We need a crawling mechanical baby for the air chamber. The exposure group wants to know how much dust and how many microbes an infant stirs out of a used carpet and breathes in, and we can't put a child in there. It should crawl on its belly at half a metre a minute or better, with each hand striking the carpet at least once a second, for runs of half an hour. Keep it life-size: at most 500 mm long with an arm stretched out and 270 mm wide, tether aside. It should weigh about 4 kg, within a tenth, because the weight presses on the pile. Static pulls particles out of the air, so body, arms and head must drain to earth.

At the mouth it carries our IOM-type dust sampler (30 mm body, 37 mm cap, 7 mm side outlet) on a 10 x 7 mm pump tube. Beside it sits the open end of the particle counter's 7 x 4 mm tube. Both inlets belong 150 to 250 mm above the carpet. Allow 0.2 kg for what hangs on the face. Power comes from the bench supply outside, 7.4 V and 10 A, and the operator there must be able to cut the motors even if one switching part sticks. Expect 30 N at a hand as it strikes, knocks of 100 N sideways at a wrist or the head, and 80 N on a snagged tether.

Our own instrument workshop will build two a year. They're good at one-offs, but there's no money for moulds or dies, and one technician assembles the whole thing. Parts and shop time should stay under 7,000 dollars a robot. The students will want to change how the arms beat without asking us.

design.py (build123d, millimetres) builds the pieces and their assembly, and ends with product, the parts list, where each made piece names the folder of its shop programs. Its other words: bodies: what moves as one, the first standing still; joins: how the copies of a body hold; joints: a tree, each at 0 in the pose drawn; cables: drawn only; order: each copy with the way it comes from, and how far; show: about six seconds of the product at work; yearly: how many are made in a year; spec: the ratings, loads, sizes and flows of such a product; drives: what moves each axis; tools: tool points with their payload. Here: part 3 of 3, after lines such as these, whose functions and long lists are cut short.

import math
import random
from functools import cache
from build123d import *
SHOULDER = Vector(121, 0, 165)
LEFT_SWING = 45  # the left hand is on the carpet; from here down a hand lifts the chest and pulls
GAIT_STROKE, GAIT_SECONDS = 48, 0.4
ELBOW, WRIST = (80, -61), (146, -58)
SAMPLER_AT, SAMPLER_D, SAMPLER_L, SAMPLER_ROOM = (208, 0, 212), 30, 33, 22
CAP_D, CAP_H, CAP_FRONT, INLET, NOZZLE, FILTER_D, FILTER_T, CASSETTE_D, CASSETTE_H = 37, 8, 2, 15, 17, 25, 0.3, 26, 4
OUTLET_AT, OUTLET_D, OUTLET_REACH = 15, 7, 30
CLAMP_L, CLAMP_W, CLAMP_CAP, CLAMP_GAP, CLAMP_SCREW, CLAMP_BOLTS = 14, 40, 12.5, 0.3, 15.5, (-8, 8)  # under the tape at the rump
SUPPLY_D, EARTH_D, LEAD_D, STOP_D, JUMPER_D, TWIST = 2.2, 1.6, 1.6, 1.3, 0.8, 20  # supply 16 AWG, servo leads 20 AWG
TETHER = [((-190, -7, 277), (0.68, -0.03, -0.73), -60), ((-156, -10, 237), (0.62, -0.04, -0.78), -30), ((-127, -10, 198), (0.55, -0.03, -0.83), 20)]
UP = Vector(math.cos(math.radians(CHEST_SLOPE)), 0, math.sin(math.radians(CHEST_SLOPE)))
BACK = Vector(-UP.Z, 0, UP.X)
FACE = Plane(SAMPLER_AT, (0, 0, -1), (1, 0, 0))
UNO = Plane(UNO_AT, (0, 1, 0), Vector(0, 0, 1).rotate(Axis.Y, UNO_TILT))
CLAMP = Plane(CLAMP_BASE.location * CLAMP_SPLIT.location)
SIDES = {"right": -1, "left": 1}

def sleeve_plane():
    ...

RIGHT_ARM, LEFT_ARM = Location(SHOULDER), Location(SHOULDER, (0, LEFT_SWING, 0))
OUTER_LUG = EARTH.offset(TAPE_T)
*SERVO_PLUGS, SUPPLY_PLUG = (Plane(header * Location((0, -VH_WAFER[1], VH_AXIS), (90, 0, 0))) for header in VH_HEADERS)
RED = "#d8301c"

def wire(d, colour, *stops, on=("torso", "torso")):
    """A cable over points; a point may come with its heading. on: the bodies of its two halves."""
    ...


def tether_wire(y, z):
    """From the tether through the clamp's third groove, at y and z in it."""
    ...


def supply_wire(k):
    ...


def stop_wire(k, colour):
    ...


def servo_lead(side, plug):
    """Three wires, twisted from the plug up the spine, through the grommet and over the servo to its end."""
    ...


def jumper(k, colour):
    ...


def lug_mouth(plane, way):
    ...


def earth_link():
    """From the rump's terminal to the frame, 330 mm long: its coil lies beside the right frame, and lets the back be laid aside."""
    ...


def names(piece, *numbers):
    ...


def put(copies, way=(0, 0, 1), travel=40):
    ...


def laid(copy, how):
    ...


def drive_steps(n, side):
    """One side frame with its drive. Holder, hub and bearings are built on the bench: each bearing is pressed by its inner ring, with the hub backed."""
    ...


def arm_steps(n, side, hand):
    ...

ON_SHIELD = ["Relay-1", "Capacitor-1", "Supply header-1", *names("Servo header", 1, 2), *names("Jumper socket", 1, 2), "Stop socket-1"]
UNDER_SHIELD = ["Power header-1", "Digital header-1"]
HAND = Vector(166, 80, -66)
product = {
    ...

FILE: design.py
    # Rails. 7.4 V from a bench supply that limits at 10 A, on the red pair to the shield's keyed 10 A plug; a series MOSFET blocks it if it is reversed. 1000 uF lie ahead of the relay.
    #   Servo rail: 7.4 V through the relay and a second MOSFET, then a 2 A time-lag fuse and a keyed 10 A plug for each servo.
    #     A servo takes about 1 A rms and 3 A at a hand's strike; blocked, it takes 5 A and opens its fuse within seconds.
    #   Logic: 7.4 V through a 0.5 A fuse; 50 mA to the controller's VIN, and 5 V, 75 mA from the shield's regulator to the relay's coil.
    # Right and left servo: driver and potentiometer are inside each; pulses from the controller's pins 6 and 5 over the two jumpers and the twisted leads. No brakes.
    # Stop: the operator's latching button, on the thin pair, feeds both the coil and the second MOSFET's driver, and either break alone cuts the servos.
    #   The MOSFET closes 50 ms after the contact and opens before it, so the contact switches no current. The controller's pin 2 senses the rail.
    # Earth: its own tether wire to the brass terminal in the rump, whose screw clamps the torso's foil; a wire goes on to the frame,
    #   and each arm's foil drains through its strip, core, hub, bearings and holder. The neck strap leads on to the head's foil, and that to the bend's foil and the sampler's strip.
    "cables": [
        supply_wire(1), supply_wire(-1), stop_wire(1, RED), stop_wire(-1, "black"),
        *servo_lead(-1, SERVO_PLUGS[0]), *servo_lead(1, SERVO_PLUGS[1]), jumper(1, "green"), jumper(-1, "#7890a8"),
        wire(EARTH_D, "black", *tether_wire(0, -1.6), (-72, -20, 121), (-63, -22, 116), (-58, -28, 114), lug_mouth(OUTER_LUG, -1)),
        earth_link(),
    ],
    "order": [
        # The servo leads go through the grommet before their contacts are pushed into the plugs, and the wraps are wound on the wires; wires are no steps here
        *drive_steps(1, -1), *drive_steps(2, 1),
        {"group": "frame", "steps": [
            {"put": ["Keel-1"]}, put(names("Dowel", 1, 2), (0, -1, 0)), put(names("Dowel", 3, 4), (0, 1, 0)),
            put(["@drive 1"], (0, -1, 0)), put(names("Keel screw", 1, 2), (0, -1, 0)), put(["Cross tie-1"], (0, 1, 0), 70),
            put(["@drive 2"], (0, 1, 0)), put(names("Keel screw", 3, 4), (0, 1, 0)),
            *(put(names(piece, n), (0, side, 0)) for n, side in enumerate(SIDES.values(), 1) for piece in ("Tie washer", "Tie screw")),
            put(["Earth lug-1"], (0, -1, 0)), put(["Earth screw-1"], (0, -1, 0))]},
        {"group": "neck", "steps": [{"put": ["Neck plug-1"]}, put(["Neck insert-1"], (0, 1, 0)), put(["Neck insert-2"], (0, -1, 0))]},
        {"group": "head", "steps": [{"put": ["Head-1"]}, put(names("Face insert", 1, 2), FACE.z_dir)]},
        {"group": "clip", "steps": [{"put": ["Sampler clip-1"]}, put(["Clip insert-1"], (0, 1, 0))]},
        {"group": "sampler", "steps": [{"put": ["Sampler body-1"]}, *(put([copy], FACE.z_dir) for copy in ("Filter-1", "Sampler cassette-1", "Sampler cap-1"))]},
        {"group": "tray", "steps": [{"put": ["Board tray-1"]}, put(names("Post insert", 1, 2, 3), UNO.z_dir)]},
        {"group": "shield", "steps": [{"put": ["Servo shield-1"]}, put(UNDER_SHIELD, -UNO.z_dir), put(ON_SHIELD, UNO.z_dir)]},
        {"group": "clamp", "steps": [{"put": ["Clamp base-1"]}, put(names("Clamp insert", 3, 4), CLAMP.z_dir)]},
        {"put": ["Belly shell-1"]}, put(names("Seam insert", 1, 2, 3, 4)), put(names("Seam insert", 5, 6), BACK),
        {"put": ["@frame"], "path": [list(BACK * 20), [-40, 0, 190]]}, put(names("Belly screw", 1, 2, 3, 4), (0, 0, -1)),
        # The back lies beside the belly while the earth link's second lug is screwed into it; the link is coiled as the back goes on.
        {"group": "back", "steps": [
            {"put": ["Back shell-1"]}, put(names("Tray insert", 1, 2, 3, 4), UNO.z_dir), put(names("Clamp insert", 1, 2)), put(["Grommet-1"], BACK),
            *(put([copy], (0, 0, -1)) for copy in ("Earth insert-1", "Earth lug-2", "Earth screw-2"))]},
        put(["@neck"], BACK, 60), {"put": ["@back"], "path": [list(BACK * 34), [-40, 0, 140]]},
        put(names("Seam screw", 1, 2, 3, 4), travel=60), put(names("Seam screw", 5, 6), BACK, 60),
        put(["@head"], UP), put(["Neck screw-1"], (0, 1, 0)), put(["Neck screw-2"], (0, -1, 0)),
        put(["@clip"], FACE.z_dir), put(names("Clip screw", 1, 2), FACE.z_dir), laid("Sampler strip-1", "threaded"),
        *arm_steps(1, -1, "Right"), *arm_steps(2, 1, "Left"),
        *(laid(f"{name} foil-1", "wound") for name in ("Torso", "Head", "Right arm", "Left arm")), laid("Neck strap-1", "wound"),
        # The foil covers the shells' screws and seams: it is cut there for service and patched with fresh tape.
        put(["Earth lug-3"]), put(["Earth screw-3"]),
        put(["@clamp"]), put(names("Clamp screw", 1, 2)), put(["@tray"], UNO.z_dir), put(names("Tray screw", 1, 2, 3, 4), UNO.z_dir),
        laid("Rear strap-1", "wound"), laid("Front strap-1", "wound"),
        put([f"Controller {part}-1" for part in ("board", "parts", "metalwork", "lamp")], UNO.z_dir), put(names("Standoff", 1, 2, 3), UNO.z_dir),
        put(["@shield"], UNO.z_dir), put(names("Controller screw", 1, 2, 3), UNO.z_dir), put(names("Servo plug", 1, 2), -UNO.y_dir, 9),
        put(["Supply plug-1"], SUPPLY_PLUG.z_dir, 9), put(["Stop plug-1"], UNO.z_dir), laid("Lead wrap-1", "wound"),
        put(["@sampler"], FACE.z_dir), put(["Set screw-1"], (0, 1, 0)),
        put(["Elbow-1"], (0, -1, 0), 15), put(["Sleeve-1"], sleeve_plane().z_dir, 12), laid("Elbow foil-1", "wound"),
        laid("White tube-1", "threaded"), laid("Black tube-1", "threaded"), put(["Clamp cap-1"], CLAMP.z_dir), put(names("Clamp screw", 3, 4), CLAMP.z_dir),
        *(laid(tie, "tied") for tie in names("Cable tie", 1, 2, 3)), *(laid(f"{name} wrap-1", "wound") for name in ("Tube", "Tether", "Wire")),
    ],
    # On carpet each stroke runs from 14 to 62 degrees under the raised right arm. The hand bears a quarter of the weight and lifts the chest by 11 mm,
    # the body rolls 3 to 6 degrees and gains about 20 mm a cycle; at a friction of 0.6 a servo gives 0.9 N m rms and 3.2 at the hand's strike.
    "show": [{"move": {"right shoulder": LEFT_SWING - right, "left shoulder": -left}, "seconds": GAIT_SECONDS}
             for right, left in [(0, GAIT_STROKE), (GAIT_STROKE, 0)] * 10],
    "spec": {"grams": 4000, "volts": 7.4, "watts": 74,
             "loads": [*({"joint": f"{hand} shoulder", "newton_metres": 5.8} for hand in SIDES),
                       {"on": "Left arm outer-1", "newtons": 30, "way": [0.5, 0, 0.87], "at": list((LEFT_ARM * Pos(HAND)).position)},  # the carpet, as a hand strikes and pulls
                       {"on": "Right arm outer-1", "newtons": 100, "way": [0, 1, 0], "at": list(SHOULDER + Vector(WRIST[0], -HAND.Y - 20, WRIST[1]))},  # knocks
                       {"on": "Head-1", "newtons": 100, "way": [0, 1, 0], "at": [160, -50, 245]},
                       {"on": "Clamp cap-1", "newtons": 80, "way": list(-CLAMP.x_dir), "at": list(CLAMP.from_local_coords((0, 0, CLAMP_CAP)))}],  # a snagged tether
             "flows": [{"of": "air", "bar": 0.2, "bore": OUTLET_D - 2, "in": list(FACE.offset(SAMPLER_L + CAP_FRONT).origin),
                        "out": list(Vector(TETHER[0][0]) + Vector(TETHER[0][1]) * 2)}]},
}
